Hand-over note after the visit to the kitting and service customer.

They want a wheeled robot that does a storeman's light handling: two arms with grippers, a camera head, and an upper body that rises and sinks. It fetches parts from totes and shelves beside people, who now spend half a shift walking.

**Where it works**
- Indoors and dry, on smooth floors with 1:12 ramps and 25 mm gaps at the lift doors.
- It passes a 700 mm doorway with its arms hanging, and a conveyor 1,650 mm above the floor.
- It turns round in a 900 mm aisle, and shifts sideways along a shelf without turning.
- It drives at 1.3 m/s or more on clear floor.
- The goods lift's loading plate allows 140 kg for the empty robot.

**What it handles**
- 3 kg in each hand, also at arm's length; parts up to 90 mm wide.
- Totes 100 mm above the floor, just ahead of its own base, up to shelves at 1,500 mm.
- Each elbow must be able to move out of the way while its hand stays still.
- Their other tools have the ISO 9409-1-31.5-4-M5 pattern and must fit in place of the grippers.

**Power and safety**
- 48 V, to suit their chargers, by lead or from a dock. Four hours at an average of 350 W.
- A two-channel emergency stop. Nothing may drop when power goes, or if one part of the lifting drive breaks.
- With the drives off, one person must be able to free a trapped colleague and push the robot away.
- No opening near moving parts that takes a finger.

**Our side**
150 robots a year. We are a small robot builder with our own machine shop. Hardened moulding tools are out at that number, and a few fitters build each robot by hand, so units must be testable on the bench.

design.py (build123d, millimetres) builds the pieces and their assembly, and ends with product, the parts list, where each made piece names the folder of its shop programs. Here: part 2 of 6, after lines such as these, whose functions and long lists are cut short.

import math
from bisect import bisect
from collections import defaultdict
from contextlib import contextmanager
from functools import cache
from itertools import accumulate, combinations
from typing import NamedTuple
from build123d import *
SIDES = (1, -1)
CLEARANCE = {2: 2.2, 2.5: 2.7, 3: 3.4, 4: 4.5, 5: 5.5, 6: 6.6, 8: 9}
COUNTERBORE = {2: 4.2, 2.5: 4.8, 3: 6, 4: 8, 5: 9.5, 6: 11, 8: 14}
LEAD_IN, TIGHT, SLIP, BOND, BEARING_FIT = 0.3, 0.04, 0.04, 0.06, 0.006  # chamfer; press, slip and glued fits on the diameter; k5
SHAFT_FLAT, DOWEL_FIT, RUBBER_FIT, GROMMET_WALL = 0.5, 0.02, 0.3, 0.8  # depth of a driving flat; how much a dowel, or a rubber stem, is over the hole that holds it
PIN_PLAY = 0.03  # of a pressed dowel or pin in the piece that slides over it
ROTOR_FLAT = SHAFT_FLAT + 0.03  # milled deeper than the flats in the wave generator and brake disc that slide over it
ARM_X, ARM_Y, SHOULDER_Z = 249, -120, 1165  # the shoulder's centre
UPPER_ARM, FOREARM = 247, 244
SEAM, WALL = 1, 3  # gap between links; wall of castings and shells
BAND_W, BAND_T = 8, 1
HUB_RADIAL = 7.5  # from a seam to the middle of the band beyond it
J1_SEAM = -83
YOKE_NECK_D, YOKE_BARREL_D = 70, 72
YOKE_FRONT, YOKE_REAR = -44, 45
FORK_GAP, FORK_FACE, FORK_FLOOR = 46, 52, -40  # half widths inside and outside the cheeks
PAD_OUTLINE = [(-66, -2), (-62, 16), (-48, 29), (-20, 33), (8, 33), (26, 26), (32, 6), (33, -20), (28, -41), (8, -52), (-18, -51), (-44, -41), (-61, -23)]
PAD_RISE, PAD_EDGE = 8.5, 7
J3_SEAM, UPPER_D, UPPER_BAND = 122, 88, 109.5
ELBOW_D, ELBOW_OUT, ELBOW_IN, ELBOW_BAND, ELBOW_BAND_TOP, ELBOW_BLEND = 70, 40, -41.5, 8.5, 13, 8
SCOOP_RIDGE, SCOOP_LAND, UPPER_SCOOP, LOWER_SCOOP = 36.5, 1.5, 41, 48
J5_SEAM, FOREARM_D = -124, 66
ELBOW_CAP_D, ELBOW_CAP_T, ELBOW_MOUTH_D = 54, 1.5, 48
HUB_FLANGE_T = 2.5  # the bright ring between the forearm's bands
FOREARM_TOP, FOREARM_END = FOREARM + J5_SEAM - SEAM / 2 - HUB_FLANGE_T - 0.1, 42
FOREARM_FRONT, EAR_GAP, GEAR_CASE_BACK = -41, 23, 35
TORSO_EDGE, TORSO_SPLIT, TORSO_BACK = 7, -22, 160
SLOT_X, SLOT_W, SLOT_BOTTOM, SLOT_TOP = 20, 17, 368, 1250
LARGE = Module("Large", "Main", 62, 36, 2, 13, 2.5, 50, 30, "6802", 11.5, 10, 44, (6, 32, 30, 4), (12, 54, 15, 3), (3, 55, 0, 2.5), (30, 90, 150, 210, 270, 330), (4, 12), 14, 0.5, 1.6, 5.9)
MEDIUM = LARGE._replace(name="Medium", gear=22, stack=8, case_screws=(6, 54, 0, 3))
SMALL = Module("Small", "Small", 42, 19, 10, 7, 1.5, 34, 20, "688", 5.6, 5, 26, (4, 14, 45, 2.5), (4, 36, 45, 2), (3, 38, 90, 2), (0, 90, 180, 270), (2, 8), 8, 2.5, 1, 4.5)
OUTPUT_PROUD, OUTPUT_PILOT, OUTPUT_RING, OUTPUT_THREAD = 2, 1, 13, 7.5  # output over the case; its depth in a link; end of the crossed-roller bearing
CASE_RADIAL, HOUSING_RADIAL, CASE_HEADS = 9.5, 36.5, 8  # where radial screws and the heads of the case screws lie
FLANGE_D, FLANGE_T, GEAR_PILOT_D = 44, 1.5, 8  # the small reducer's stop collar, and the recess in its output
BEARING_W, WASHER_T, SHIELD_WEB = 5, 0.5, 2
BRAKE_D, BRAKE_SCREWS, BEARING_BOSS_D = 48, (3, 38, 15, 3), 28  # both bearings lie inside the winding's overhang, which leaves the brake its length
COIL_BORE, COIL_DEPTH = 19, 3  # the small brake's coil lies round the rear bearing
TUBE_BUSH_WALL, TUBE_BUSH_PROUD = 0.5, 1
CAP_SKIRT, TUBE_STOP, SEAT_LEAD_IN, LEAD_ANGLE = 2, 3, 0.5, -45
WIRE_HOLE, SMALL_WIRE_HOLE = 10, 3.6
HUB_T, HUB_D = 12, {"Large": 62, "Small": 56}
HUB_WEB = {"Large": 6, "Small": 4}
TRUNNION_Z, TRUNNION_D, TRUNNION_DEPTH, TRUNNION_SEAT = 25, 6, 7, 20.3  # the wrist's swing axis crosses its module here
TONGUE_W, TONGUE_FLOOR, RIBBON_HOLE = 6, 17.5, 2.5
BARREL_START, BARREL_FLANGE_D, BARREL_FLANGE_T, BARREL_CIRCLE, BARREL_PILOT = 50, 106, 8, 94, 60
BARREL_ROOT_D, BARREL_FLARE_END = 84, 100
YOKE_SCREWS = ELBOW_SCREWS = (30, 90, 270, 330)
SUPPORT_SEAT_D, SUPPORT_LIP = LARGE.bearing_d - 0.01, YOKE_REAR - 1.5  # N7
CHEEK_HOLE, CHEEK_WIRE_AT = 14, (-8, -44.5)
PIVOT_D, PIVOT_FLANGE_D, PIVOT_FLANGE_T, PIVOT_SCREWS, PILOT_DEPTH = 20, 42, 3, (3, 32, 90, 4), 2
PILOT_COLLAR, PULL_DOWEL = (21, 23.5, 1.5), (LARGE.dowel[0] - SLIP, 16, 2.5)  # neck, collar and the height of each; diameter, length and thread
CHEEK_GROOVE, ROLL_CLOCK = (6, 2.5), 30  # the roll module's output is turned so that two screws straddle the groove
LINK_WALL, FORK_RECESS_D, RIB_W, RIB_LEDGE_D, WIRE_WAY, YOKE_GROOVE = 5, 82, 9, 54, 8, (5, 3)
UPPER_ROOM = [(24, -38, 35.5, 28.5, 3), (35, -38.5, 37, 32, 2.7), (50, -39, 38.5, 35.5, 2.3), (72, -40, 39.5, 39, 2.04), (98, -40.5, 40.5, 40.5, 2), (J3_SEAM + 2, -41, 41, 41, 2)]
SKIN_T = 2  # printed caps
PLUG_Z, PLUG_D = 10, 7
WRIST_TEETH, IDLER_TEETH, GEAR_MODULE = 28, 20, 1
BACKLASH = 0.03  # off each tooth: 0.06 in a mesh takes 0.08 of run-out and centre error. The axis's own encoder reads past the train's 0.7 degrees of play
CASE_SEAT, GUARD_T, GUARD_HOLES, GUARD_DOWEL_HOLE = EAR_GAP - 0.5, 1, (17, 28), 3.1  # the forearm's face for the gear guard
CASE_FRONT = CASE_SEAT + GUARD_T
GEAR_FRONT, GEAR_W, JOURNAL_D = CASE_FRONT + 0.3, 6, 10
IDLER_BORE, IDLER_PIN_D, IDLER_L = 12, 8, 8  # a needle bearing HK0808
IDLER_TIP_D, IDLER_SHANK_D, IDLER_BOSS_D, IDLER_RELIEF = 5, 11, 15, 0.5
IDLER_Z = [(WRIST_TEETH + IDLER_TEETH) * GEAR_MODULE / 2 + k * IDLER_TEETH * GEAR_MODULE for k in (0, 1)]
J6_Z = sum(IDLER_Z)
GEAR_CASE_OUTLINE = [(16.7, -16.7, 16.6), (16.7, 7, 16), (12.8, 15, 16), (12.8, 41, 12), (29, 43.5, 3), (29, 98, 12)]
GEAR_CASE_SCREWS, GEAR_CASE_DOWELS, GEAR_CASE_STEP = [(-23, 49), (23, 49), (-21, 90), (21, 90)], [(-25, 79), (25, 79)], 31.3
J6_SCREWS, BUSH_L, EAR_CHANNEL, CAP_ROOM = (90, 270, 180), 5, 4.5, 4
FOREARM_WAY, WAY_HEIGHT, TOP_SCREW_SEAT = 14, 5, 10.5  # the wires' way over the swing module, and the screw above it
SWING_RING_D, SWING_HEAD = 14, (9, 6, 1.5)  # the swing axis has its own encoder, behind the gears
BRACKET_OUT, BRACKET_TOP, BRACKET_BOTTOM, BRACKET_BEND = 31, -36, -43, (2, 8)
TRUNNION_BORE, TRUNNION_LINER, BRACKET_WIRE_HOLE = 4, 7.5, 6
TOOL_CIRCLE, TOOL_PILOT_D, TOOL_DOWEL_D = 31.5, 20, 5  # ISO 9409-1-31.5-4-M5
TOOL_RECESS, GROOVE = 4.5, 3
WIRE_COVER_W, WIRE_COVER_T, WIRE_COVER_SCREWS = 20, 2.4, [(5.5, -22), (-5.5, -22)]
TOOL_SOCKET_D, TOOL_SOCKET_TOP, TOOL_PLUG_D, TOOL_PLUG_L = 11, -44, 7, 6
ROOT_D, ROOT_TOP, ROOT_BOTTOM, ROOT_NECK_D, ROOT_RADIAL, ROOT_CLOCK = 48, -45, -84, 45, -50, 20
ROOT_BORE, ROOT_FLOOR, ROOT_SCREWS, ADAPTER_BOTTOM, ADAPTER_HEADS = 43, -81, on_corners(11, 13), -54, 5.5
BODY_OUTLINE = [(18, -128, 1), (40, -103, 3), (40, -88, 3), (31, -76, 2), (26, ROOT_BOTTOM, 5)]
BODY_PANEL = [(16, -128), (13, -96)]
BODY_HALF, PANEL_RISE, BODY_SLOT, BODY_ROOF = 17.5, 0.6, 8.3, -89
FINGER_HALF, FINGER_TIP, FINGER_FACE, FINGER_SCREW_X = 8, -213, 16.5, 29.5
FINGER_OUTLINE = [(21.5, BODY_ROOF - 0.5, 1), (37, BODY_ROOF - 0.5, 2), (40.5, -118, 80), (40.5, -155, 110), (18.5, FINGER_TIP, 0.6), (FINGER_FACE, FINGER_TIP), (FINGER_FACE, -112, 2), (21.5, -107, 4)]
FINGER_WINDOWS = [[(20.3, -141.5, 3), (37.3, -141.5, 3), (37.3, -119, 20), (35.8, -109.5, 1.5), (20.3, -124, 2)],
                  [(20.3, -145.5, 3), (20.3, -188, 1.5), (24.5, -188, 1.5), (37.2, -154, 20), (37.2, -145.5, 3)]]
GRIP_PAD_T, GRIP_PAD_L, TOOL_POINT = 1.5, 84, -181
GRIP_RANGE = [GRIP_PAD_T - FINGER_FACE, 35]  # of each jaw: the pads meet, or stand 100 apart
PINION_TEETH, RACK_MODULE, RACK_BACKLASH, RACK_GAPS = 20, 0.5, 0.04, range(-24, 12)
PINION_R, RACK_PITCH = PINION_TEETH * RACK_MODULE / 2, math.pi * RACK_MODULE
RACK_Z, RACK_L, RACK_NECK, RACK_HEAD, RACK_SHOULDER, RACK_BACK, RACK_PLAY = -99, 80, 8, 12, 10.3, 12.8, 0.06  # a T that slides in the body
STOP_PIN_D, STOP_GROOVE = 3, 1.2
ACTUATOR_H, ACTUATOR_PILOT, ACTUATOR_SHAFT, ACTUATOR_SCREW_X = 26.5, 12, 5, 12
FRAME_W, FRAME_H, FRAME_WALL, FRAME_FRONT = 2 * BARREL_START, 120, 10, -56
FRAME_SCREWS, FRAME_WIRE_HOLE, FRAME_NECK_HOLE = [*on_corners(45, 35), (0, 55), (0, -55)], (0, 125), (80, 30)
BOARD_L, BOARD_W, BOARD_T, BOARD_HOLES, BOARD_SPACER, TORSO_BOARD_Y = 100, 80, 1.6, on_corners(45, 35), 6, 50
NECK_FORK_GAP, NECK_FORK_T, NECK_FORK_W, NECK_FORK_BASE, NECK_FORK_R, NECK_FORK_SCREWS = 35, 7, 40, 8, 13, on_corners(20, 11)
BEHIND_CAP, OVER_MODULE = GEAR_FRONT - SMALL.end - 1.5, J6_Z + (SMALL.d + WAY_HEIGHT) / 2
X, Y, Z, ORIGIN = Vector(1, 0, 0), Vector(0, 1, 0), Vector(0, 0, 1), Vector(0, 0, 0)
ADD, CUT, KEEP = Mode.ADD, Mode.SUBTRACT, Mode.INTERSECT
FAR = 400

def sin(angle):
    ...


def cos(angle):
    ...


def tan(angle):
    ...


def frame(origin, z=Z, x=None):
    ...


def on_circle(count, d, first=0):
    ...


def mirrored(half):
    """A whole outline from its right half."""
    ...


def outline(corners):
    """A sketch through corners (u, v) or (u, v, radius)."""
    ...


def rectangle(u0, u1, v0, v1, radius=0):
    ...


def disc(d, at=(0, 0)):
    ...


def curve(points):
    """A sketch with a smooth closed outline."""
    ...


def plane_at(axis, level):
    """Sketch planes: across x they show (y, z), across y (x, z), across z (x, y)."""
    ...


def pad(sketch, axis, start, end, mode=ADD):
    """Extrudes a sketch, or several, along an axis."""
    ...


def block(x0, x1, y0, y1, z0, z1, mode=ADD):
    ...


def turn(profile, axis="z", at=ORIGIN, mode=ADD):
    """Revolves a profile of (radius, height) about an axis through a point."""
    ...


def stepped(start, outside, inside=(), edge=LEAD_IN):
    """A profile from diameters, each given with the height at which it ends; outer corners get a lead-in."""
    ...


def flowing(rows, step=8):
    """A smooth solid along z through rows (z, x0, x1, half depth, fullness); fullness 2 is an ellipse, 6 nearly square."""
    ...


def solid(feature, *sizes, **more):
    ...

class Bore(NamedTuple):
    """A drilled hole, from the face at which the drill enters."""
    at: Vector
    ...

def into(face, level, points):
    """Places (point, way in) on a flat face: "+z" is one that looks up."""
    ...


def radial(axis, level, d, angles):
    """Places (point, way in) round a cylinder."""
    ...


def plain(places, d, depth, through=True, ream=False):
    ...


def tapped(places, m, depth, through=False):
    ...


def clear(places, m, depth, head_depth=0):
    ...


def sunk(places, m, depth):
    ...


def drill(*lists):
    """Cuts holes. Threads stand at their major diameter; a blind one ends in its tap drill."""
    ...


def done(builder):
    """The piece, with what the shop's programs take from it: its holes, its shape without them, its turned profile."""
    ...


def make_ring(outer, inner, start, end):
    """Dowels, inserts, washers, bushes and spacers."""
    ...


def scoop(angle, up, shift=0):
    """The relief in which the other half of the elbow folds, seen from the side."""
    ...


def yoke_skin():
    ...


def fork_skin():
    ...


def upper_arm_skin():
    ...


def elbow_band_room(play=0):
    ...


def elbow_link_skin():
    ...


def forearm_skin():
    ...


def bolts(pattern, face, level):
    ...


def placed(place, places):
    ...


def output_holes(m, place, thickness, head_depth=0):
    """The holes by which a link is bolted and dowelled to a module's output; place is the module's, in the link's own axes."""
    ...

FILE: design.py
def flatted_bore(m):
    """It slips over the rotor shaft's two flats, which drive it; retaining compound takes up the play."""
    d = m.shaft_d + SLIP
    return (disc(d) & rectangle(SHAFT_FLAT - d / 2, d / 2 - SHAFT_FLAT, -d, d)).face()


@cache
def make_wave_generator(m):
    with BuildPart() as p:
        _, start, end = shaft_flats(m)[0]
        turn(stepped(start, [(m.out_d - 2.3, end)]))
        pad(flatted_bore(m), "z", start, end, CUT)
    return done(p)


@cache
def make_stator(m):
    with BuildPart() as p:
        coil_d, coil_bore, end = m.motor_d - 3, m.motor_bore + 2, m.stack_end + m.turns
        turn(stepped(m.stack_start - m.turns, [(coil_d, m.stack_start), (m.motor_d - BOND, m.stack_end), (coil_d, end)], [(coil_bore, m.stack_start), (m.motor_bore, m.stack_end), (coil_bore, end)], edge=0))
    return done(p)


@cache
def make_rotor(m):
    return make_ring(m.motor_bore - 1, m.shaft_d + 2, m.stack_start, m.stack_end)


def shaft_seats(m):
    """Diameter, start and end of both bearing seats."""
    return [(m.shaft_d + BEARING_FIT, m.gear - 8, m.front_bearing + BEARING_W), (m.shaft_d + BEARING_FIT, m.rear_bearing, m.rings + 1.5)]


def shaft_flats(m):
    """The end of the shaft, and the flats' start and end: for the wave generator, and for the brake's disc."""
    (_, start, _), (_, _, end) = shaft_seats(m)
    return [("-Z", start, m.gear - 2.5), ("+Z", m.rear_bearing + BEARING_W + 1.7, end)]


@cache
def make_rotor_shaft(m):
    with BuildPart() as p:
        ((seat, start, front), (_, _, end)), shoulder = shaft_seats(m), m.shaft_d + 2 - BOND
        turn(stepped(start, [(seat, front), (shoulder, m.stack_start - 0.8), (m.shaft_d + 5, m.stack_start), (shoulder, m.rear_bearing), (seat, end)], [(m.shaft_bore, end)], edge=0.2))
        for _, low, high in shaft_flats(m):
            pad([rectangle(side * (m.shaft_d / 2 - ROTOR_FLAT), side * m.d, -m.d, m.d) for side in SIDES], "z", low, high, CUT)
    return done(p)


@cache
def make_cable_tube(m):
    """Both ends are countersunk for the wires."""
    with BuildPart() as p:
        end, bore_d = m.board_z + m.board, m.tube_d - 1
        turn(stepped(TUBE_STOP, [(m.tube_d, end)], [(bore_d, end)], edge=0))
        drill([Bore(at, inward, bore_d, 1, True, sink=bore_d + 0.4) for at, inward in into("-z", TUBE_STOP, [(0, 0)]) + into("+z", end, [(0, 0)])])
    return done(p)


@cache
def make_tube_bush(m):
    """Pressed into the drive board, it carries the cable tube's rear end, and centres the output ring on its sensor. The tube's bond cures with the board in place."""
    return make_ring(m.tube_d + 2 * TUBE_BUSH_WALL + TIGHT, m.tube_d + SLIP, -TUBE_BUSH_PROUD, m.board)


def cap_screw_length(m):
    return 20 if m is SMALL else 30


def cap_seat(m):
    return m.end - m.cap_screws[3] - 0.2


def case_screw_length(m):
    return {"Large": 35, "Medium": 20, "Small": 16}[m.name]


def winding_room(m):
    return (disc(m.motor_d - 2) - disc(BEARING_BOSS_D)).face()


@cache
def make_housing(m, wrist=False):
    with BuildPart() as p:
        boss = m.front_bearing + BEARING_W
        turn(stepped(m.gear - 1.8, [(m.pilot_d - SLIP, m.gear), (m.d - SLIP, m.housing_end)],
                     [(m.bearing_d - 2.5, m.front_bearing), (m.bearing_d, boss), (m.motor_d - 2, m.stack_start), (m.motor_d, m.housing_end)]))
        if m.main:
            pad(winding_room(m), "z", m.web_end, boss, CUT)
        if wrist:
            block(TONGUE_FLOOR, FAR, -FAR, FAR, TRUNNION_Z - TONGUE_W / 2, TRUNNION_Z + TONGUE_W / 2, CUT)
            pad(disc(TRUNNION_D + 3, (0, TRUNNION_Z)), "x", -TRUNNION_SEAT, -FAR, CUT)
            drill(tapped(into("+x", TONGUE_FLOOR, [(0, TRUNNION_Z)]), 3, 6), plain(into("-x", -TRUNNION_SEAT, [(0, TRUNNION_Z)]), TRUNNION_D, TRUNNION_DEPTH, False, True),
                  plain(ribbon_place(m.housing_end), RIBBON_HOLE, m.housing_end - TRUNNION_Z - 1.5))
        drill(tapped(bolts(m.case_screws, "-z", m.gear), m.case_screws[3], CASE_HEADS + case_screw_length(m) - m.gear + 1),
              tapped(bolts(m.cap_screws, "+z", m.housing_end), m.cap_screws[3], m.housing_end - cap_seat(m) + cap_screw_length(m) + 1),
              tapped(radial("z", HOUSING_RADIAL, m.d, m.radial_angles), 3, (m.d - m.motor_d) / 2 + 0.3, through=True) if m is MEDIUM else [])
    return done(p)


def ribbon_place(level):
    return into("+z", level, [(-SMALL.cap_screws[1] / 2, 0)])


@cache
def make_end_shield(m):
    with BuildPart() as p:
        seat = [(m.bearing_d, m.floor), (BRAKE_D + 0.1, m.floor + 3)] if m.main else [(m.bearing_d, m.rear_bearing + BEARING_W + WASHER_T), (m.bearing_d - 2.5, m.floor + COIL_DEPTH)]
        turn(stepped(m.rear_bearing, [(BEARING_BOSS_D if m.main else m.motor_bore, m.housing_end - m.spigot), (m.motor_d - SLIP, m.housing_end), (m.d - SLIP, m.board_z - CAP_SKIRT - 0.3), (m.cap_bore - SLIP, m.board_z)],
                     [*seat, (m.room_d, m.board_z)]))
        if m is SMALL:
            pad(disc(m.room_d) - disc(COIL_BORE), "z", m.floor, m.floor + COIL_DEPTH, CUT)
        drill(clear(bolts(m.cap_screws, "+z", m.board_z), m.cap_screws[3], m.board_z - m.housing_end), plain(lead_place(m, m.floor), m.lead, SHIELD_WEB),
              plain(ribbon_place(m.board_z), RIBBON_HOLE, m.board_z - m.housing_end) if m is SMALL else sunk(brake_screws(m), 3, SHIELD_WEB))
    return done(p)


def lead_place(m, level):
    """Where the motor's leads pass shield, brake and board. The silicone that fixes them there is not drawn"""
    return into("+z", level, on_circle(1, m.room_d - m.lead - (1.6 if m.main else 0.4), LEAD_ANGLE))


def brake_screws(m):
    return bolts(BRAKE_SCREWS, "-z", m.housing_end - m.spigot)


@cache
def make_wave_washer(m):
    return make_ring(m.bearing_d - 0.3, m.bearing_d - 2.7, m.rear_bearing + BEARING_W, m.rear_bearing + BEARING_W + WASHER_T)


@cache
def make_brake(m, rotor):
    """Spring-applied: the coil body with its armature and cover, and the friction disc on its hub. It holds 0.6 N m, the small one 0.08 N m, ahead of the reducer.
    Two faces at a friction of 0.3 take 65 N of springs, and 10 N in the small one, whose length the wrist's cylinder limits."""
    with BuildPart() as p:
        hub, lining, start, end = (m.shaft_d + 5, 38, m.rings - 3, m.rings - 1.8) if m.main else (m.shaft_d + 3, 28, m.rings - 0.5, m.rings)
        top, cavity, round_rings = m.floor + m.brake, [(hub + 1.5, start - 0.1), (lining + 0.4, end + 0.1)], m.shaft_d + 17.6
        if rotor:
            turn(stepped(shaft_flats(m)[1][1], [(hub, start), (lining, end), *([(hub, m.rings)] if m.main else [])], edge=0))
            pad(flatted_bore(m), "z", m.floor, m.rings, CUT)
        else:
            if m.main:  # its recess centres on the bearing, and loads it through the wave washer
                turn(stepped(m.floor, [(BRAKE_D, top)], [(m.bearing_d + SLIP, m.rear_bearing + BEARING_W + WASHER_T), *cavity, (hub + 1.5, m.rings), (round_rings, top)], edge=0))
            else:
                turn(stepped(m.floor, [(m.room_d - BOND, top)], [(COIL_BORE + 0.2, m.floor + COIL_DEPTH + 0.2), *cavity, (round_rings, top)], edge=0))
            pad(Rot(0, 0, LEAD_ANGLE) * rectangle(lining / 2 + 1, m.d, -m.lead / 2 - 0.5, m.lead / 2 + 0.5), "z", 0, top, CUT)
            if m.main:
                drill([hole._replace(sink=4) for hole in tapped(bolts(BRAKE_SCREWS, "-z", m.floor), 3, 5)])  # their mouths clear the screws' cones
    return done(p)


@cache
def make_encoder_ring(m, output):
    """Magnetic rings side by side under the board: the outer on the rotor shaft, the inner on the cable tube."""
    with BuildPart() as p:
        track = m.shaft_d + 6
        if output:
            turn(stepped(m.rings + 1.8, [(track, m.rings + 2.7)], [(m.tube_d + BOND, m.rings + 2.7)], edge=0))
        else:
            turn(stepped(m.rings + 0.3, [(track + 11, m.rings + 2.7)], [(m.shaft_d + BOND, m.rings + 1.5), (track + 3, m.rings + 2.7)], edge=0))
    return done(p)


def screw_notches(m, r, more=()):
    count, circle, first, _ = m.cap_screws
    return [Rot(0, 0, angle) * rectangle(circle / 2 - r, m.d, -r, r, r - 0.01) for angle in [*(first + 360 * k / count for k in range(count)), *more]]


@cache
def make_drive_board(m):
    with BuildPart() as p:
        pad(disc(m.board_d), "z", 0, m.board)
        pad(disc(m.tube_d + 2 * TUBE_BUSH_WALL), "z", 0, m.board, CUT)
        pad(screw_notches(m, CLEARANCE[m.cap_screws[3]] / 2 + 0.1, [180] if m is SMALL else []), "z", 0, m.board, CUT)  # for the cap's screws, and the wrist's wires
        drill(plain(lead_place(m, m.board), m.lead, m.board))
    return done(p)


def cap_side_hole(m):
    return m.end - 1 - SMALL_WIRE_HOLE / 2


@cache
def make_module_cap(m):
    """Its skirt centres on the shield; it bears on the board's rim alone, and carries the board's heat to the link."""
    with BuildPart() as p:
        hole, width = (WIRE_HOLE, 8) if m.main else (SMALL_WIRE_HOLE, SMALL_WIRE_HOLE)
        turn(stepped(m.board_z - CAP_SKIRT, [(m.d - 0.3, m.end)], [(m.cap_bore, m.board_z + m.board), (m.room_d - 1, m.end - 1), (hole, m.end)]))
        block(-FAR, -m.room_d / 2 + 3, -width / 2, width / 2, 0, m.end - 1, CUT)
        if m.main:
            drill(clear(bolts(m.cap_screws, "+z", m.end), m.cap_screws[3], m.end - m.board_z + CAP_SKIRT, m.end - cap_seat(m)))
        else:
            pad(screw_notches(m, COUNTERBORE[m.cap_screws[3]] / 2), "z", cap_seat(m), m.end, CUT)
            drill(clear(bolts(m.cap_screws, "+z", cap_seat(m)), m.cap_screws[3], cap_seat(m) - m.board_z + CAP_SKIRT))
    return done(p)


@cache
def make_hub(m):
    """The next link slides over it and is screwed to it radially, under a band."""
    with BuildPart() as p:
        rim = [(HUB_D[m.name] - SLIP, OUTPUT_PILOT)] if m.main else [(HUB_D[m.name] - SLIP, OUTPUT_PILOT - HUB_FLANGE_T), (FOREARM_D, OUTPUT_PILOT)]
        turn(stepped(-HUB_T, rim, [(m.out_screws[1] + 10, -HUB_WEB[m.name]), (m.tube_d + 2, 0), (m.out_d + SLIP, OUTPUT_PILOT)]))
        drill(output_holes(m, Location(), HUB_WEB[m.name]), tapped(radial("z", hub_radial_level(), HUB_D[m.name], m.radial_angles), 3, 6))
    return done(p)


def hub_radial_level():
    return OUTPUT_PROUD - SEAM / 2 - HUB_RADIAL


# ---------------------------------------------------------------- arm
# Where each module lies in the link that holds it: its z runs from the output face inward
J1_AT = frame((J1_SEAM - SEAM / 2 + OUTPUT_PROUD, 0, 0), -X, Y)
J2_AT = frame((0, -FORK_GAP, 0), Y, X)
J2_OUTPUT = J2_AT * Rot(0, 0, ROLL_CLOCK)
J3_AT = frame((0, 0, UPPER_BAND + HOUSING_RADIAL), -Z, X)
J4_AT = frame((ELBOW_BAND - HOUSING_RADIAL, 0, 0), X, -Z)
J5_AT = frame((0, 0, J5_SEAM + SEAM / 2 - OUTPUT_PROUD), Z, (1, 1, 0))
J6_AT = frame((0, GEAR_FRONT, J6_Z), -Y, -Z)
J7_AT = frame((TRUNNION_Z, 0, 0), -X, Y)
J3_FACE, J4_FACE = J3_AT.position.Z - UPPER_ARM, J4_AT.position.X


def bore(start, steps, axis, at=ORIGIN):
    """A stepped room, as a solid."""
    return solid(turn, stepped(start, steps, edge=0), axis, at)


def lead_in(d, mouth, inward, axis):
    """The chamfer at the mouth of a seat. It is cast, deep enough to outlast the boring."""
    r = d / 2 + SEAT_LEAD_IN
    return solid(turn, [(0, -inward * FAR), (r, -inward * FAR), (r, mouth), (r - 2, mouth + 2 * inward), (0, mouth + 2 * inward)], axis)


def under_band(m, place, level, d, angles=None):
    return placed(place, radial("z", level, d, angles or m.radial_angles))


def ribs(count, first, start, end):
    pad([Rot(0, 0, first + 360 * k / count) * rectangle(0, UPPER_D, -RIB_W / 2, RIB_W / 2) for k in range(count)], "z", start, end, CUT)


def barrel_screws():
    return under_band(LARGE, J1_AT, CASE_RADIAL, YOKE_NECK_D - 2 * BAND_T)


@cache
def make_shoulder_barrel():
    """It flares into the flange on the shoulder frame; z runs outward from the robot's middle."""
    with BuildPart() as p:
        r, end, root = YOKE_NECK_D / 2, ARM_X + J1_SEAM - SEAM / 2, BARREL_START + BARREL_FLANGE_T
        band, stop, pilot = end + OUTPUT_PROUD - CASE_RADIAL, end + OUTPUT_PROUD - LARGE.end, (BARREL_PILOT - SLIP) / 2
        turn([(27, BARREL_START - 3), (pilot - 0.5, BARREL_START - 3), (pilot, BARREL_START - 2.5), (pilot, BARREL_START), (BARREL_FLANGE_D / 2, BARREL_START), (BARREL_FLANGE_D / 2, root),
              (BARREL_ROOT_D / 2, root), (r, BARREL_FLARE_END - 12, 100), (r, band - BAND_W / 2), (r - BAND_T, band - BAND_W / 2), (r - BAND_T, band + BAND_W / 2), (r, band + BAND_W / 2),
              (r, end - 0.5), (r - 0.5, end), (LARGE.d / 2 + 0.5, end), (LARGE.d / 2, end - 0.5), (LARGE.d / 2, stop), (27, stop)])
        drill(clear(into("+z", root, on_circle(6, BARREL_CIRCLE)), 5, BARREL_FLANGE_T), sunk(radial("z", band, 2 * (r - BAND_T), LARGE.radial_angles), 3, 3.2))
    return done(p)


def yoke_hub_screws():
    return under_band(LARGE, J1_AT, hub_radial_level(), YOKE_NECK_D - 2 * BAND_T)


def yoke_module_screws():
    return under_band(LARGE, J2_AT, CASE_RADIAL, YOKE_BARREL_D, YOKE_SCREWS)


def yoke_rooms(stock=0):
    """The rooms in a casting, each with the way that its slide draws out; stock is what the seats keep for machining. Inside corners are left sharp"""
    with BuildPart() as neck:
        turn(stepped(-FAR, [(HUB_D["Large"] - 2 * stock, J1_AT.position.X + HUB_T - stock), (HUB_D["Large"] - 3, 0)], edge=0), "x")
        add(lead_in(HUB_D["Large"], J1_SEAM + SEAM / 2, 1, "x"))
    with BuildPart() as barrel:
        stop = LARGE.end - FORK_GAP
        turn(stepped(-FAR, [(LARGE.d - 2 * stock, stop - stock)], edge=0), "y")
        add(lead_in(LARGE.d, YOKE_FRONT, 1, "y"))
        block(-LARGE.d / 2 - YOKE_GROOVE[1], 0, -FAR, stop, -YOKE_GROOVE[0] / 2, YOKE_GROOVE[0] / 2)  # for the roll module's wires
    return [(barrel.part, -Y), (neck.part, -X)]


@cache
def make_shoulder_yoke():
    with BuildPart() as p:
        add(yoke_skin())
        for room, _ in yoke_rooms():
            add(room, mode=CUT)
        turn(stepped(0, [(SUPPORT_SEAT_D, SUPPORT_LIP), (LARGE.bearing_d - 2.5, FAR)], edge=0), "y", mode=CUT)
        drill(sunk(yoke_hub_screws(), 3, 3.2), sunk(yoke_module_screws(), 3, 5.2))
    return done(p)


def fork_rooms(stock=0):
    with BuildPart() as top:
        add(flowing([(J3_FACE + LINK_WALL, -46.5, 38, 39, 2.2), (-70, -51.5, 38, 42.8, 2.7), (FORK_FLOOR + 2, -57, 38.5, 44.6, 3.8)], 14))
        block(-FAR, FAR, stock - FORK_GAP, FORK_GAP, FORK_FLOOR, FAR)
        block(-CHEEK_GROOVE[0] / 2, CHEEK_GROOVE[0] / 2, -FORK_GAP - CHEEK_GROOVE[1], 0, 0, FAR)  # the roll module's wires lie in it while the fork slides on or off
    return [(top.part, Z), (bore(-FAR, [(FORK_RECESS_D, J3_FACE - OUTPUT_PILOT - stock)], "z"), -Z)]


def pivot_screws(level):
    return bolts(PIVOT_SCREWS, "+y", level)


@cache
def make_shoulder_fork():
    with BuildPart() as p:
        cheek = FORK_FACE - FORK_GAP
        add(fork_skin())
        for room, _ in fork_rooms():
            add(room, mode=CUT)
        pad(disc(MEDIUM.out_d + SLIP), "z", J3_FACE - 2, J3_FACE, CUT)
        pad(disc(PIVOT_D), "y", -FAR, FAR, CUT)  # both cheeks are reamed in line
        drill(output_holes(LARGE, J2_OUTPUT, cheek), output_holes(MEDIUM, Pos(0, 0, -UPPER_ARM) * J3_AT, LINK_WALL), tapped(pivot_screws(FORK_FACE), 4, cheek, through=True),
              plain(into("-y", -FORK_FACE, [CHEEK_WIRE_AT]), WIRE_WAY, cheek + 4),
              plain(into("+z", J3_FACE + LINK_WALL, [(0, 0)]), CHEEK_HOLE, LINK_WALL))
    return done(p)


@cache
def make_shoulder_pivot():
    """It carries the fork's idle cheek in the yoke's bearing, in which it floats."""
    with BuildPart() as p:
        end = FORK_FACE + PIVOT_FLANGE_T
        turn(stepped(SUPPORT_LIP - BEARING_W, [(LARGE.shaft_d - 0.01, YOKE_REAR), (LARGE.shaft_d + 2, FORK_GAP), (PIVOT_D - SLIP, FORK_FACE), (PIVOT_FLANGE_D, end)], [(9, end)]))
        drill(clear(bolts(PIVOT_SCREWS, "+z", end), 4, PIVOT_FLANGE_T))
    return done(p)


def pilot_seats():
    return [(PIVOT_D + TIGHT, FORK_GAP - FORK_FACE, -0.5), (PIVOT_D - 0.01, -0.5, PILOT_DEPTH)]


def pilot_profile(seats):
    (neck, collar, t), face = PILOT_COLLAR, FORK_GAP - FORK_FACE
    return stepped(face - 2 * t, [(collar, face - t), (neck, face), *seats], [(CHEEK_HOLE, PILOT_DEPTH)])


@cache
def make_shoulder_pilot():
    """Pressed into the driven cheek as far as its neck, it centres the fork on the roll module's output; a puller grips it under the collar. z is the module's."""
    with BuildPart() as p:
        turn(pilot_profile([(d, end) for d, _, end in pilot_seats()]))
    return done(p)


@cache
def make_pull_dowel():
    """It slides through the cheek into the roll module's output, and stands proud, with a thread for the puller. Its vent flat is not drawn"""
    with BuildPart() as p:
        d, length, thread = PULL_DOWEL
        turn(stepped(0, [(d, length)]))
        drill(tapped(into("+z", length, [(0, 0)]), thread, 5))
    return done(p)

@cache
def make_shoulder_pad(side):
    """The raised cap on a cheek, over its screws and wires; side is -1 for the driven cheek."""
    with BuildPart() as p:
        middle = Vector(sum(u for u, _ in PAD_OUTLINE), sum(v for _, v in PAD_OUTLINE)) / len(PAD_OUTLINE)
        for wall, mode in ((0, ADD), (SKIN_T, CUT)):
            rim = curve([tuple(Vector(*q) + (middle - Vector(*q)).normalized() * wall)[:2] for q in PAD_OUTLINE])
            shell = Solid.extrude(plane_at("y", side * (FORK_FACE - wall)) * rim, Y * (side * PAD_RISE))
            add(shell.fillet(PAD_EDGE - wall, shell.faces().sort_by(Axis.Y)[0 if side < 0 else -1].edges()), mode=mode)
    return done(p)


def upper_arm_screws():
    return under_band(MEDIUM, J3_AT, HOUSING_RADIAL, UPPER_D - 0.4 - 2 * BAND_T)


def elbow_screws():
    return under_band(MEDIUM, J4_AT, HOUSING_RADIAL, ELBOW_D - 2 * BAND_T, ELBOW_SCREWS)


def cap_seat_room(side, face, floor):
    return bore(floor, [(ELBOW_MOUTH_D, face - side * ELBOW_CAP_T), (ELBOW_CAP_D + 0.4, side * FAR)], "x")


def folding_room(side):
    """Where the other half of the elbow lies."""
    half = SCOOP_RIDGE - 0.5
    return solid(block, -side * SEAM / 2, side * FAR, -half, half, -half, half)


def upper_arm_rooms(stock=0):
    stop = J3_AT.position.Z - MEDIUM.end
    with BuildPart() as top:
        add(flowing(UPPER_ROOM, 10))
        ribs(6, MEDIUM.radial_angles[0], 0, J3_SEAM + 3)
        turn(stepped(30, [(RIB_LEDGE_D, stop + stock), (MEDIUM.d - 2 * stock, FAR)], edge=0))
        add(lead_in(MEDIUM.d, J3_SEAM, -1, "z"))
        pad(scoop(UPPER_SCOOP, 1, 4), "x", SEAM / 2 + WALL, -UPPER_D, CUT)
        pad(disc(ELBOW_D), "x", 0, 20, CUT)
        block(-UPPER_D / 2 - 4, UPPER_D / 2 + 4, -UPPER_D / 2 - 4, UPPER_D / 2 + 4, J3_SEAM, FAR)
    return [(bore(-FAR, [(MEDIUM.d - 2 * stock, J4_FACE + MEDIUM.end - stock)], "x") + folding_room(-1) + lead_in(MEDIUM.d, SEAM / 2, 1, "x"), -X), (cap_seat_room(1, ELBOW_OUT, 20), X), (top.part, Z)]


@cache
def make_upper_arm():
    with BuildPart() as p:
        add(upper_arm_skin())
        for room, _ in upper_arm_rooms():
            add(room, mode=CUT)
        drill(sunk(upper_arm_screws(), 3, 12), sunk(elbow_screws(), 3, 3.2))
    return done(p)


def elbow_link_screws():
    return under_band(SMALL, J5_AT, CASE_RADIAL, FOREARM_D - 2 * BAND_T)


def elbow_link_rooms(stock=0):
    face, room_d = J5_AT.position.Z, FOREARM_D - 2 * WALL - 0.4
    with BuildPart() as bottom:
        pad(disc(room_d), "z", -FAR, -39)
        ribs(4, 45, J5_SEAM + SEAM / 2 - 1, 0)
        turn(stepped(-FAR, [(FLANGE_D + 0.4 - 2 * stock, face + OUTPUT_PROUD + FLANGE_T - stock), (SMALL.d - 2 * stock, face + SMALL.end + 3 - stock), (30, -39)], edge=0))
        pad(scoop(LOWER_SCOOP, -1, 4.5), "x", -SEAM / 2 - WALL, FOREARM_D, CUT)
        block(0.6 - room_d / 2, -20, -WIRE_WAY / 2, WIRE_WAY / 2, -50, -18)
        block(-FOREARM_D / 2 - 4, FOREARM_D / 2 + 4, -FOREARM_D / 2 - 4, FOREARM_D / 2 + 4, -FAR, J5_SEAM + SEAM / 2)
    with BuildPart() as inside:
        add(cap_seat_room(-1, ELBOW_IN, J4_FACE - LINK_WALL))
        pad(disc(CHEEK_HOLE), "x", J4_FACE - LINK_WALL - 1, 0)
    wire_way = solid(pad, rectangle(-3.5, 3.5, -33, 0, 3), "x", J4_FACE - LINK_WALL - 0.5, 0)
    return [(bore(J4_FACE + OUTPUT_PILOT + stock, [(MEDIUM.d + 1.5, FAR)], "x") + folding_room(1) + wire_way, X), (inside.part, -X), (bottom.part, -Z)]


@cache
def make_elbow_link():
    with BuildPart() as p:
        add(elbow_link_skin())
        for room, _ in elbow_link_rooms():
            add(room, mode=CUT)
        pad(disc(MEDIUM.out_d + SLIP), "x", J4_FACE, J4_FACE + 2, CUT)
        drill(output_holes(MEDIUM, J4_AT, LINK_WALL), sunk(elbow_link_screws(), 3, 11.2))
    return done(p)


@cache
def make_elbow_cap():
    with BuildPart() as p:
        turn([(0, 0), (ELBOW_CAP_D / 2, 0), (ELBOW_CAP_D / 2, ELBOW_CAP_T, 0.6), (0, ELBOW_CAP_T)])
    return done(p)


@cache
def make_band(d):
    """A split ring that springs into the groove over the radial screws."""
    with BuildPart() as p:
        turn(stepped(0.15 - BAND_W / 2, [(d, BAND_W / 2 - 0.15)], [(d - 2 * BAND_T + 0.1, BAND_W / 2 - 0.15)], edge=0))
        block(-0.3, 0.3, 0, FAR, -BAND_W, BAND_W, CUT)
    return done(p)


@cache
def make_elbow_band():
    with BuildPart() as p:
        add(elbow_band_room(0.15))
    return done(p)


J5_IN_FOREARM = Pos(0, 0, FOREARM) * J5_AT
FOREARM_BRIDGE = J5_IN_FOREARM.position.Z - HUB_T - 3


def forearm_hub_screws():
    return under_band(SMALL, J5_IN_FOREARM, hub_radial_level(), FOREARM_D - 2 * BAND_T)


def forearm_module_screws(side=SMALL.d / 2 + 5, top=SMALL.d / 2 + TOP_SCREW_SEAT):
    """One from each side, and one from the open top."""
    return under_band(SMALL, J6_AT, CASE_RADIAL, 2 * side, J6_SCREWS[:2]), under_band(SMALL, J6_AT, CASE_RADIAL, 2 * top, J6_SCREWS[2:])


def forearm_rooms(stock=0):
    shoulder, case_top = J5_IN_FOREARM.position.Z - HUB_T, GEAR_CASE_OUTLINE[-1][1] + 0.5
    with BuildPart() as top:
        turn(stepped(FAR, [(HUB_D["Small"] - 2 * stock, shoulder + stock), (HUB_D["Small"] - 4, J6_Z + SMALL.d / 2 + 4)], edge=0))
        add(lead_in(HUB_D["Small"], FOREARM_TOP, -1, "z"))
        block(-FAR, FAR, 9, FAR, 0, FOREARM_BRIDGE, CUT)
    with BuildPart() as rear:
        block(-FAR, FAR, CASE_SEAT + stock, FAR, 0, case_top)
        block(-FAR, FAR, -EAR_GAP, FAR, -FAR, FOREARM_END)
        pad([disc(TRUNNION_D), rectangle(-EAR_CHANNEL / 2, EAR_CHANNEL / 2, 0, FOREARM_END - 1, 1.4)], "y", -EAR_GAP + 1, -EAR_GAP - BUSH_L - 4.5)
        turn(stepped(EAR_GAP + 2, [(FLANGE_D + 0.4 - 2 * stock, GEAR_FRONT - OUTPUT_PROUD - FLANGE_T + stock), (SMALL.d - 2 * stock, GEAR_FRONT - SMALL.end - CAP_ROOM + stock)], edge=0), "y", Z * J6_Z)
        pad(rectangle(-FOREARM_WAY / 2, FOREARM_WAY / 2, J6_Z, J6_Z + SMALL.d / 2 + WAY_HEIGHT, 2), "y", BEHIND_CAP - 1.5, EAR_GAP + 2)
    return [(rear.part, Y), (top.part, Z)]


@cache
def make_forearm():
    with BuildPart() as p:
        add(forearm_skin())
        for room, _ in forearm_rooms():
            add(room, mode=CUT)
        pad(disc(TRUNNION_D + 2), "y", 0, -EAR_GAP - BUSH_L, CUT)
        sides, top = forearm_module_screws(FOREARM_D / 2, FOREARM_BRIDGE - J6_Z)
        sunk_by = FOREARM_BRIDGE - J6_Z - SMALL.d / 2 - TOP_SCREW_SEAT
        drill(sunk(forearm_hub_screws(), 3, 4.2), clear(sides, 3, FOREARM_D / 2 - SMALL.d / 2 + 0.2, FOREARM_D / 2 - SMALL.d / 2 - 5),
              clear(top, 3, sunk_by + TOP_SCREW_SEAT - WAY_HEIGHT, sunk_by), tapped(into("+y", CASE_SEAT, GEAR_CASE_SCREWS), 3, 8), plain(into("+y", CASE_SEAT, GEAR_CASE_DOWELS), 3 - DOWEL_FIT, 7, False, True),
              plain(into("-y", -GEAR_CASE_BACK, [(0, PLUG_Z)]), SMALL_WIRE_HOLE, 1.7, False), plain([(Vector(0, -26.5, 38.5), Vector(0, -1, 1).normalized())], EAR_CHANNEL - 0.5, 13.5, False))
    return done(p)


def gear_outline(teeth, module=GEAR_MODULE, backlash=BACKLASH):
    """Involute teeth of 20 degrees, one of them on +x."""
    pitch = teeth * module / 2
    base, root, tip = pitch * cos(20), pitch - 1.25 * module, pitch + module

    def half(r):
        angle = math.acos(min(base / r, 1))
        return 90 / teeth - math.degrees(backlash / 2 / pitch - (tan(20) - math.radians(20)) + math.tan(angle) - angle)

    edges, radii = [], [base + (tip - base) * (n / 6) ** 2 for n in range(7)]
    for k in range(teeth):
        at = lambda r, side, tooth=k: Vector(r * cos(360 * tooth / teeth + side * half(r)), r * sin(360 * tooth / teeth + side * half(r)))
        flank = lambda side: [Edge.make_three_point_arc(*(at(r, side) for r in radii[n:n + 3])) for n in (0, 2, 4)]
        edges += [Edge.make_line(at(root, -1), at(base, -1)), *flank(-1), Edge.make_line(at(tip, -1), at(tip, 1)),
                  *flank(1)[::-1], Edge.make_line(at(base, 1), at(root, 1)), Edge.make_line(at(root, 1), at(root, -1, k + 1))]
    return Face(Wire(edges))


def cut_teeth(teeth):
    pad(disc(FAR) - gear_outline(teeth), "z", 0, GEAR_W, CUT)


def tip_d(teeth):
    return (teeth + 2) * GEAR_MODULE


DRIVE_GEAR_GRIP, IDLER_END = 3.3, CASE_FRONT + 0.1 - GEAR_FRONT
GEAR_PILOT = (GEAR_PILOT_D - 0.01, -1.2, 0)  # ground after hardening


@cache
def make_drive_gear():
    with BuildPart() as p:
        turn(stepped(GEAR_PILOT[1], [(GEAR_PILOT[0], 0), (tip_d(WRIST_TEETH), GEAR_W)], edge=0))
        cut_teeth(WRIST_TEETH)
        drill(output_holes(SMALL, Rot(180, 0, 0), GEAR_W, GEAR_W - DRIVE_GEAR_GRIP))
    return done(p)


@cache
def make_idler_gear():
    """Its bosses keep the teeth off guard and case."""
    with BuildPart() as p:
        turn(stepped(IDLER_END, [(IDLER_BOSS_D, IDLER_RELIEF), (tip_d(IDLER_TEETH), GEAR_W), (IDLER_BOSS_D, IDLER_END + IDLER_L)], [(IDLER_BORE, IDLER_END + IDLER_L)], edge=0))
        cut_teeth(IDLER_TEETH)
    return done(p)


WRIST_GEAR_SEAT = 7.5


@cache
def make_wrist_gear():
    """Its tongue sits in the wrist housing's slot, and its journal is the wrist's rear trunnion."""
    with BuildPart() as p:
        start, end = TONGUE_FLOOR - GEAR_FRONT, GEAR_CASE_BACK - GEAR_FRONT - 0.5
        turn(stepped(start, [(16, 0), (tip_d(WRIST_TEETH), GEAR_W), (JOURNAL_D - SLIP, end)], edge=0))
        cut_teeth(WRIST_TEETH)
        for side in SIDES:
            block(side * (TONGUE_W - SLIP) / 2, side * FAR, -FAR, FAR, start, -1, CUT)
        drill(clear(into("+z", end, [(0, 0)]), 3, end - start, end - WRIST_GEAR_SEAT + 2))
    return done(p)


GEAR_CASE_FLOOR, IDLER_FLOOR = GEAR_FRONT + GEAR_W + 0.2, CASE_FRONT + IDLER_L + 0.2


def idler_pin_seats():
    """The tip that the gear guard carries, the needles' race, and the shank that is pressed into the gear case."""
    tip, race, shank, end = (y - GEAR_FRONT for y in (CASE_SEAT, CASE_FRONT, IDLER_FLOOR, GEAR_CASE_BACK))
    return [(IDLER_TIP_D - PIN_PLAY, tip, race), (IDLER_PIN_D - 0.005, race, shank - 0.3), (IDLER_SHANK_D + TIGHT, shank, end)]


@cache
def make_needle_bearing():
    """The cup's lips stand clear of the pin."""
    with BuildPart() as p:
        end, lip = IDLER_END + IDLER_L, 1
        turn(stepped(IDLER_END, [(IDLER_BORE + 0.02, end)], [(IDLER_PIN_D + lip, IDLER_END + lip), (IDLER_PIN_D + 0.01, end - lip), (IDLER_PIN_D + lip, end)], edge=0))
    return done(p)


@cache
def make_idler_pin():
    with BuildPart() as p:
        (small_d, start, race), (race_d, _, _), (shank_d, shoulder, end) = idler_pin_seats()
        tip, r, big, edge = small_d / 2, race_d / 2, shank_d / 2, 0.2
        turn([(0, start), (tip - edge, start), (tip, start + edge), (tip, race), (r - edge, race), (r, race + edge), (r, shoulder, 0.3),
              (big - edge, shoulder), (big, shoulder + edge), (big, end - edge), (big - edge, end), (0, end)])
    return done(p)


@cache
def make_gear_case():
    """The wrist's rear ear, which holds the idlers and the rear trunnion's bush. It is filled with grease."""
    with BuildPart() as p:
        half, idlers = tip_d(IDLER_TEETH) / 2 + 0.6, [(0, z) for z in IDLER_Z]
        pad(outline(mirrored(GEAR_CASE_OUTLINE)), "y", CASE_FRONT, GEAR_CASE_BACK)
        pad([rectangle(-half, half, 0, J6_Z), *(disc(tip_d(WRIST_TEETH) + 1, (0, z)) for z in (0, J6_Z))], "y", CASE_FRONT, GEAR_CASE_FLOOR, CUT)
        pad([disc(IDLER_BOSS_D + 1, at) for at in idlers], "y", CASE_FRONT, IDLER_FLOOR, CUT)
        block(-FAR, FAR, GEAR_CASE_STEP, FAR, -FAR, -JOURNAL_D / 2 - 2, CUT)  # the tool bracket swings past
        drill(clear(into("+y", GEAR_CASE_BACK, GEAR_CASE_SCREWS), 3, GEAR_CASE_BACK - CASE_FRONT, 3.3), plain(into("-y", CASE_FRONT, GEAR_CASE_DOWELS), 3 + PIN_PLAY, 6, False, True),
              plain(into("-y", IDLER_FLOOR, idlers), IDLER_SHANK_D, GEAR_CASE_BACK - IDLER_FLOOR, ream=True),
              plain(into("-y", GEAR_CASE_FLOOR, [(0, 0)]), JOURNAL_D + 2, GEAR_CASE_BACK - GEAR_CASE_FLOOR, ream=True))
    return done(p)


@cache
def make_gear_guard():
    """Clamped between forearm and gear case, it closes the case and carries the tips of the idlers' pins. The dowels only guide it until the tips centre it."""
    with BuildPart() as p:
        pad(outline(mirrored(GEAR_CASE_OUTLINE)), "y", CASE_SEAT, CASE_FRONT)
        pad([disc(d, (0, z)) for d, z in zip(GUARD_HOLES, (0, J6_Z))], "y", CASE_SEAT, CASE_FRONT, CUT)
        drill(clear(into("+y", CASE_FRONT, GEAR_CASE_SCREWS), 3, GUARD_T), plain(into("+y", CASE_FRONT, GEAR_CASE_DOWELS), GUARD_DOWEL_HOLE, GUARD_T, ream=True),
              plain(into("+y", CASE_FRONT, [(0, z) for z in IDLER_Z]), IDLER_TIP_D, GUARD_T, ream=True))
    return done(p)


def trunnion_seats():
    return [(TRUNNION_D + 0.03, TRUNNION_SEAT - 5, TRUNNION_SEAT), (TRUNNION_D - SLIP, EAR_GAP - 0.1, EAR_GAP + BUSH_L)]


@cache
def make_trunnion():
    """Hollow, for the wrist's wires; z runs forward from the wrist's centre. It is pressed in with the spot on its collar toward the module's cap."""
    with BuildPart() as p:
        (pressed, start, _), (running, collar, end) = trunnion_seats()
        turn(stepped(start, [(pressed, TRUNNION_SEAT), (TRUNNION_D + 2, collar), (running, end)], [(TRUNNION_BORE, end)], edge=0.2))
        drill(plain(into("+x", TRUNNION_D / 2, [(0, SMALL.cap_screws[1] / 2 - 0.6)]), RIBBON_HOLE + 0.3, 2), plain(into("+x", TRUNNION_D / 2 + 1, [(0, collar - 1.3)]), 1, 0.5, False))
    return done(p)


@cache
def make_swing_encoder(ring):
    """A magnetic ring on the trunnion's collar, and its read head on the forearm's ear."""
    with BuildPart() as p:
        width, height, t = SWING_HEAD
        if ring:
            pad(disc(SWING_RING_D) - disc(TRUNNION_D + 2 + BOND), "y", 0.3 - EAR_GAP, t - EAR_GAP + 0.2)
        else:
            block(-width / 2, width / 2, -EAR_GAP, t - EAR_GAP, SWING_RING_D / 2 + 0.4, SWING_RING_D / 2 + 0.4 + height)
    return done(p)


@cache
def make_plug():
    with BuildPart() as p:
        stem = (SMALL_WIRE_HOLE + RUBBER_FIT) / 2
        turn([(0, -1.5), (stem - RUBBER_FIT, -1.5), (stem, -1), (stem, 0), (PLUG_D / 2, 0), (PLUG_D / 2, 0.7, 0.5), (0, 0.7)])
    return done(p)


def bracket_section():
    inner = TRUNNION_Z - OUTPUT_PILOT
    return [(-ROOT_D / 2 - 1, BRACKET_BOTTOM), (BRACKET_OUT, BRACKET_BOTTOM, BRACKET_BEND[1]), (BRACKET_OUT, SMALL.d / 2 + 1), (inner, SMALL.d / 2 + 1), (inner, BRACKET_TOP, BRACKET_BEND[0]), (-ROOT_D / 2 - 1, BRACKET_TOP)]


def tool_screws(face, level):
    return into(face, level, on_circle(4, TOOL_CIRCLE, 45))


def tool_dowel(face, level):
    return into(face, level, [(-TOOL_CIRCLE / 2, 0)])


@cache
def make_tool_bracket():
    with BuildPart() as p:
        r, inner = SMALL.d / 2, TRUNNION_Z - OUTPUT_PILOT
        pad(outline(bracket_section()), "y", -r, r)
        pad(rectangle(-r - 0.01, r + 0.01, -FAR, r, r), "x", -FAR, FAR, KEEP)
        pad(rectangle(-ROOT_D / 2, FAR, -r - 0.01, r + 0.01, r), "z", -FAR, FAR, KEEP)
        pad(disc(SMALL.out_d + SLIP), "x", 0, TRUNNION_Z, CUT)
        pad([disc(TOOL_PILOT_D), rectangle(0, FAR, -GROOVE / 2, GROOVE / 2)], "z", BRACKET_BOTTOM, BRACKET_BOTTOM + TOOL_RECESS, CUT)
        pad(rectangle(-GROOVE / 2, GROOVE / 2, -FAR, 0), "x", BRACKET_OUT - GROOVE, BRACKET_OUT, CUT)
        drill(output_holes(SMALL, J7_AT, BRACKET_OUT - TRUNNION_Z, 2.7), plain(into("+x", BRACKET_OUT, [(0, 0)]), BRACKET_WIRE_HOLE, BRACKET_OUT - TRUNNION_Z),
              tapped(tool_screws("-z", BRACKET_BOTTOM), 5, BRACKET_TOP - BRACKET_BOTTOM, through=True), tapped(wire_cover_screws(0), 3, BRACKET_OUT - inner, through=True),
              plain(tool_dowel("-z", BRACKET_BOTTOM), TOOL_DOWEL_D - DOWEL_FIT, BRACKET_TOP - BRACKET_BOTTOM, ream=True))
    return done(p)


def wire_cover_screws(level):
    return into("+x", BRACKET_OUT + level, WIRE_COVER_SCREWS)


@cache
def make_wire_cover():
    """It closes the bracket's groove, round the corner as far as the adapter."""
    with BuildPart() as p:
        half, start = WIRE_COVER_W / 2, ROOT_NECK_D / 2 + 0.2
        corner = lambda out, down, radius: outline([(0, BRACKET_BOTTOM - down), (BRACKET_OUT + out, BRACKET_BOTTOM - down, radius), (BRACKET_OUT + out, half), (0, half)])
        pad(corner(WIRE_COVER_T, 1.7, 8.5), "y", -half, half)
        pad(rectangle(-half - 0.01, half + 0.01, -FAR, half, half), "x", start, FAR, KEEP)
        pad(corner(0, 0, BRACKET_BEND[1]), "y", -half, half, CUT)
        pad(corner(0.5, 0.5, 7) & rectangle(0, FAR, -FAR, 0), "y", -GROOVE / 2, GROOVE / 2, CUT)
        drill(sunk(wire_cover_screws(WIRE_COVER_T), 3, WIRE_COVER_T))
    return done(p)


# ---------------------------------------------------------------- gripper
def root_screws(d):
    return radial("z", ROOT_RADIAL, d, range(ROOT_CLOCK, 360, 90))


def tool_plug(play=0):
    """Its flat is the key."""
    r = (TOOL_PLUG_D + play) / 2
    return (disc(2 * r) & rectangle(-FAR, r - 1, -FAR, FAR)).face()


@cache
def make_tool_socket():
    """The actuator's plug slides into it, once the gripper's root has found the adapter."""
    with BuildPart() as p:
        turn(stepped(ADAPTER_BOTTOM, [(TOOL_SOCKET_D - BOND, TOOL_SOCKET_TOP)]))
        turn([(0, ADAPTER_BOTTOM), (TOOL_PLUG_D / 2 + 0.6, ADAPTER_BOTTOM), (TOOL_PLUG_D / 2 - 1, ADAPTER_BOTTOM + 1.6), (0, ADAPTER_BOTTOM + 1.6)], mode=CUT)
        pad(tool_plug(0.2), "z", ADAPTER_BOTTOM, ADAPTER_BOTTOM + TOOL_PLUG_L, CUT)
    return done(p)


@cache
def make_tool_adapter():
    """It stays on the tool flange; the gripper slides over it into its socket, and comes off after four radial screws."""
    with BuildPart() as p:
        top, t = BRACKET_BOTTOM + 2, BRACKET_BOTTOM - ADAPTER_BOTTOM
        turn(stepped(ADAPTER_BOTTOM, [(ROOT_BORE - SLIP, ROOT_TOP), (ROOT_NECK_D, BRACKET_BOTTOM), (TOOL_PILOT_D - SLIP, top)], [(TOOL_SOCKET_D, TOOL_SOCKET_TOP), (TOOL_SOCKET_D - 3, top)]))
        drill(clear(tool_screws("-z", ADAPTER_BOTTOM), 5, t, ADAPTER_HEADS), plain(tool_dowel("+z", BRACKET_BOTTOM), TOOL_DOWEL_D, 3.2, False, True), tapped(root_screws(ROOT_BORE), 3, 4.5))
    return done(p)


def actuator_screws(face, level):
    return into(face, level, [(side * ACTUATOR_SCREW_X, 0) for side in SIDES])


@cache
def make_gripper_root():
    with BuildPart() as p:
        floor = ROOT_FLOOR - ROOT_BOTTOM
        turn(stepped(ROOT_BOTTOM, [(ROOT_D, ROOT_TOP)], [(ACTUATOR_PILOT, ROOT_FLOOR), (ROOT_BORE, ROOT_TOP)], edge=0.6))
        drill(sunk(into("+z", ROOT_FLOOR, ROOT_SCREWS), 3, floor), clear(actuator_screws("-z", ROOT_BOTTOM), 3, floor), sunk(root_screws(ROOT_D), 3, (ROOT_D - ROOT_BORE) / 2 + 0.2))
    return done(p)


def rack_section(play=0):
    """Across x; with play, the slot in which it slides."""
    neck, head, front = (RACK_NECK + play) / 2, (RACK_HEAD + 4 * play) / 2, PINION_R - RACK_MODULE
    half = [(neck, front), (neck, RACK_SHOULDER - play / 2), (head, RACK_SHOULDER - play / 2), (head, RACK_BACK + play / 2)]
    return outline([(y, RACK_Z + z) for z, y in mirrored(half)])


@cache
def make_gripper_body():
    """One of two like halves, each of which guides one rack."""
    with BuildPart() as p:
        pad(outline(mirrored(BODY_OUTLINE)), "y", 0, BODY_HALF)
        pad(outline(mirrored(BODY_PANEL)), "y", BODY_HALF, BODY_HALF + PANEL_RISE)
        block(-FAR, FAR, 0, BODY_SLOT, -FAR, BODY_ROOF, CUT)
        pad(rack_section(RACK_PLAY), "x", -FAR, FAR, CUT)
        pad([disc(ACTUATOR_PILOT), *(disc(6.5, (side * ACTUATOR_SCREW_X, 0)) for side in SIDES)], "z", BODY_ROOF, ROOT_BOTTOM, CUT)
        drill(tapped(into("+z", ROOT_BOTTOM, [at for at in ROOT_SCREWS if at[1] > 0]), 3, 6),
              plain(into("+y", BODY_HALF + PANEL_RISE, [(0, RACK_Z)]), STOP_PIN_D - DOWEL_FIT, BODY_HALF + PANEL_RISE - RACK_BACK, ream=True))
    return done(p)


def pinion_bore(play=0):
    r = (ACTUATOR_SHAFT + play) / 2
    return (disc(2 * r) & rectangle(-FAR, r - SHAFT_FLAT, -FAR, FAR)).face()


@cache
def make_gripper_actuator(shaft):
    """A flat servo gear motor with brake, driver and plug, and its shaft with a flat."""
    with BuildPart() as p:
        if shaft:
            pad(pinion_bore(), "z", RACK_Z - RACK_NECK / 2, ROOT_FLOOR + 8)
        else:
            turn(stepped(BODY_ROOF, [(ACTUATOR_PILOT - SLIP, ROOT_FLOOR), (ROOT_BORE - 1, ROOT_FLOOR + ACTUATOR_H)], [(ACTUATOR_SHAFT + SLIP, ROOT_FLOOR + 8), (0, ROOT_FLOOR + ACTUATOR_H)], edge=0))
            pad(tool_plug(), "z", ROOT_FLOOR + ACTUATOR_H, ROOT_FLOOR + ACTUATOR_H + TOOL_PLUG_L)
            drill(tapped(actuator_screws("-z", ROOT_FLOOR), 3, 6))
    return done(p)


@cache
def make_gripper_pinion():
    with BuildPart() as p:
        turn(stepped(0, [(2 * (PINION_R + RACK_MODULE), RACK_NECK)], [(ACTUATOR_SHAFT - 2 * SHAFT_FLAT, RACK_NECK)], edge=0))
        pad([disc(FAR) - gear_outline(PINION_TEETH, RACK_MODULE, RACK_BACKLASH), pinion_bore(SLIP)], "z", 0, RACK_NECK, CUT)
    return done(p)


def stop_groove():
    r = STOP_PIN_D / 2
    return rectangle(-GRIP_RANGE[1] - r, r - GRIP_RANGE[0], RACK_Z - r - 0.1, RACK_Z + r + 0.1, r)


def finger_screw(level):
    return into("+y", level, [(FINGER_SCREW_X, RACK_Z)])


@cache
def make_rack():
    """The pin in the groove on its back ends its travel both ways."""
    with BuildPart() as p:
        pad(rack_section(), "x", -RACK_L / 2, RACK_L / 2)
        gap = [(RACK_PITCH / 4 + RACK_BACKLASH / 2 - depth * tan(20), PINION_R + depth) for depth in (-1.2 * RACK_MODULE, 1.25 * RACK_MODULE)]
        pad([Pos(k * RACK_PITCH, 0) * outline(mirrored(gap)) for k in RACK_GAPS], "z", RACK_Z - RACK_HEAD, RACK_Z + RACK_HEAD, CUT)
        pad(stop_groove(), "y", RACK_BACK - STOP_GROOVE, RACK_BACK, CUT)
        drill(sunk(finger_screw(RACK_BACK), 4, RACK_BACK - PINION_R + RACK_MODULE))
    return done(p)


def finger_grooves():
    """One straddles its own rack, which takes the moment; the other rack runs free in the wider one."""
    front = PINION_R - RACK_MODULE
    return [(1, front, RACK_NECK + 0.03), (-1, front - 0.3, RACK_NECK + 0.6)]


def jaw_tolerances():
    """The finger's groove on the rack's flanks, and the rack's head in its T-slot."""
    face = lambda y, z, band: {"at": [FINGER_SCREW_X, y, RACK_Z + z], "place": band}
    (_, floor, width), _ = finger_grooves()
    y, head = (floor + FINGER_HALF) / 2, (RACK_NECK + RACK_HEAD) / 4
    return {"Finger": {"features": [face(y, side * width / 2, 0.01) for side in SIDES]},
            "Rack": {"features": [*(face(y, side * RACK_NECK / 2, 0.01) for side in SIDES), *(face(RACK_SHOULDER, side * head, 0.015) for side in SIDES), face(RACK_BACK, head, 0.015)]}}


@cache
def make_finger():
    with BuildPart() as p:
        pad(outline(FINGER_OUTLINE), "y", -FINGER_HALF, FINGER_HALF)
        pad([outline(window) for window in FINGER_WINDOWS], "y", -FINGER_HALF, FINGER_HALF, CUT)
        for side, floor, width in finger_grooves():
            block(0, FAR, side * floor, side * FAR, RACK_Z - width / 2, RACK_Z + width / 2, CUT)
        drill(tapped(finger_screw(PINION_R - RACK_MODULE), 4, 2 * (PINION_R - RACK_MODULE) - 0.3, through=True))
    return done(p)


@cache
def make_finger_pad():
    with BuildPart() as p:
        pad(rectangle(0, GRIP_PAD_L, -FINGER_HALF, FINGER_HALF, 1), "z", 0, GRIP_PAD_T)
    return done(p)


# ---------------------------------------------------------------- torso
def frame_board_holes():
    return [(v, TORSO_BOARD_Y + u) for u, v in BOARD_HOLES]


def frame_wire_holes():
    return [(into("-z", -FRAME_H / 2, [FRAME_WIRE_HOLE]), 20), (into("-x", -FRAME_W / 2, [FRAME_NECK_HOLE]), 12)]


@cache
def make_shoulder_frame():
    with BuildPart() as p:
        w, h = FRAME_W / 2, FRAME_H / 2
        pad(rectangle(-w, w, -h, h), "y", FRAME_FRONT, TORSO_BACK)
        pad(rectangle(FRAME_WALL - w, w - FRAME_WALL, FRAME_WALL - h, h - FRAME_WALL), "y", FRAME_FRONT, TORSO_BACK, CUT)
        pad(disc(BARREL_PILOT), "x", -w, w, CUT)
        drill(*(tapped(into(face, side * w, on_circle(6, BARREL_CIRCLE)), 5, FRAME_WALL, through=True) for face, side in (("+x", 1), ("-x", -1))),
              tapped(into("+y", TORSO_BACK, FRAME_SCREWS), 6, 14), tapped(into("+z", h, NECK_FORK_SCREWS), 5, FRAME_WALL, through=True),
              tapped(into("-z", -h, frame_board_holes()), 3, 6), *(plain(places, d, FRAME_WALL) for places, d in frame_wire_holes()))
    return done(p)

def both_sides(points):
    return [(side * u, v) for u, v in points for side in SIDES]


def on_blades(heights, base=0):
    return both_sides([(SLOT_X, z - base) for z in heights])
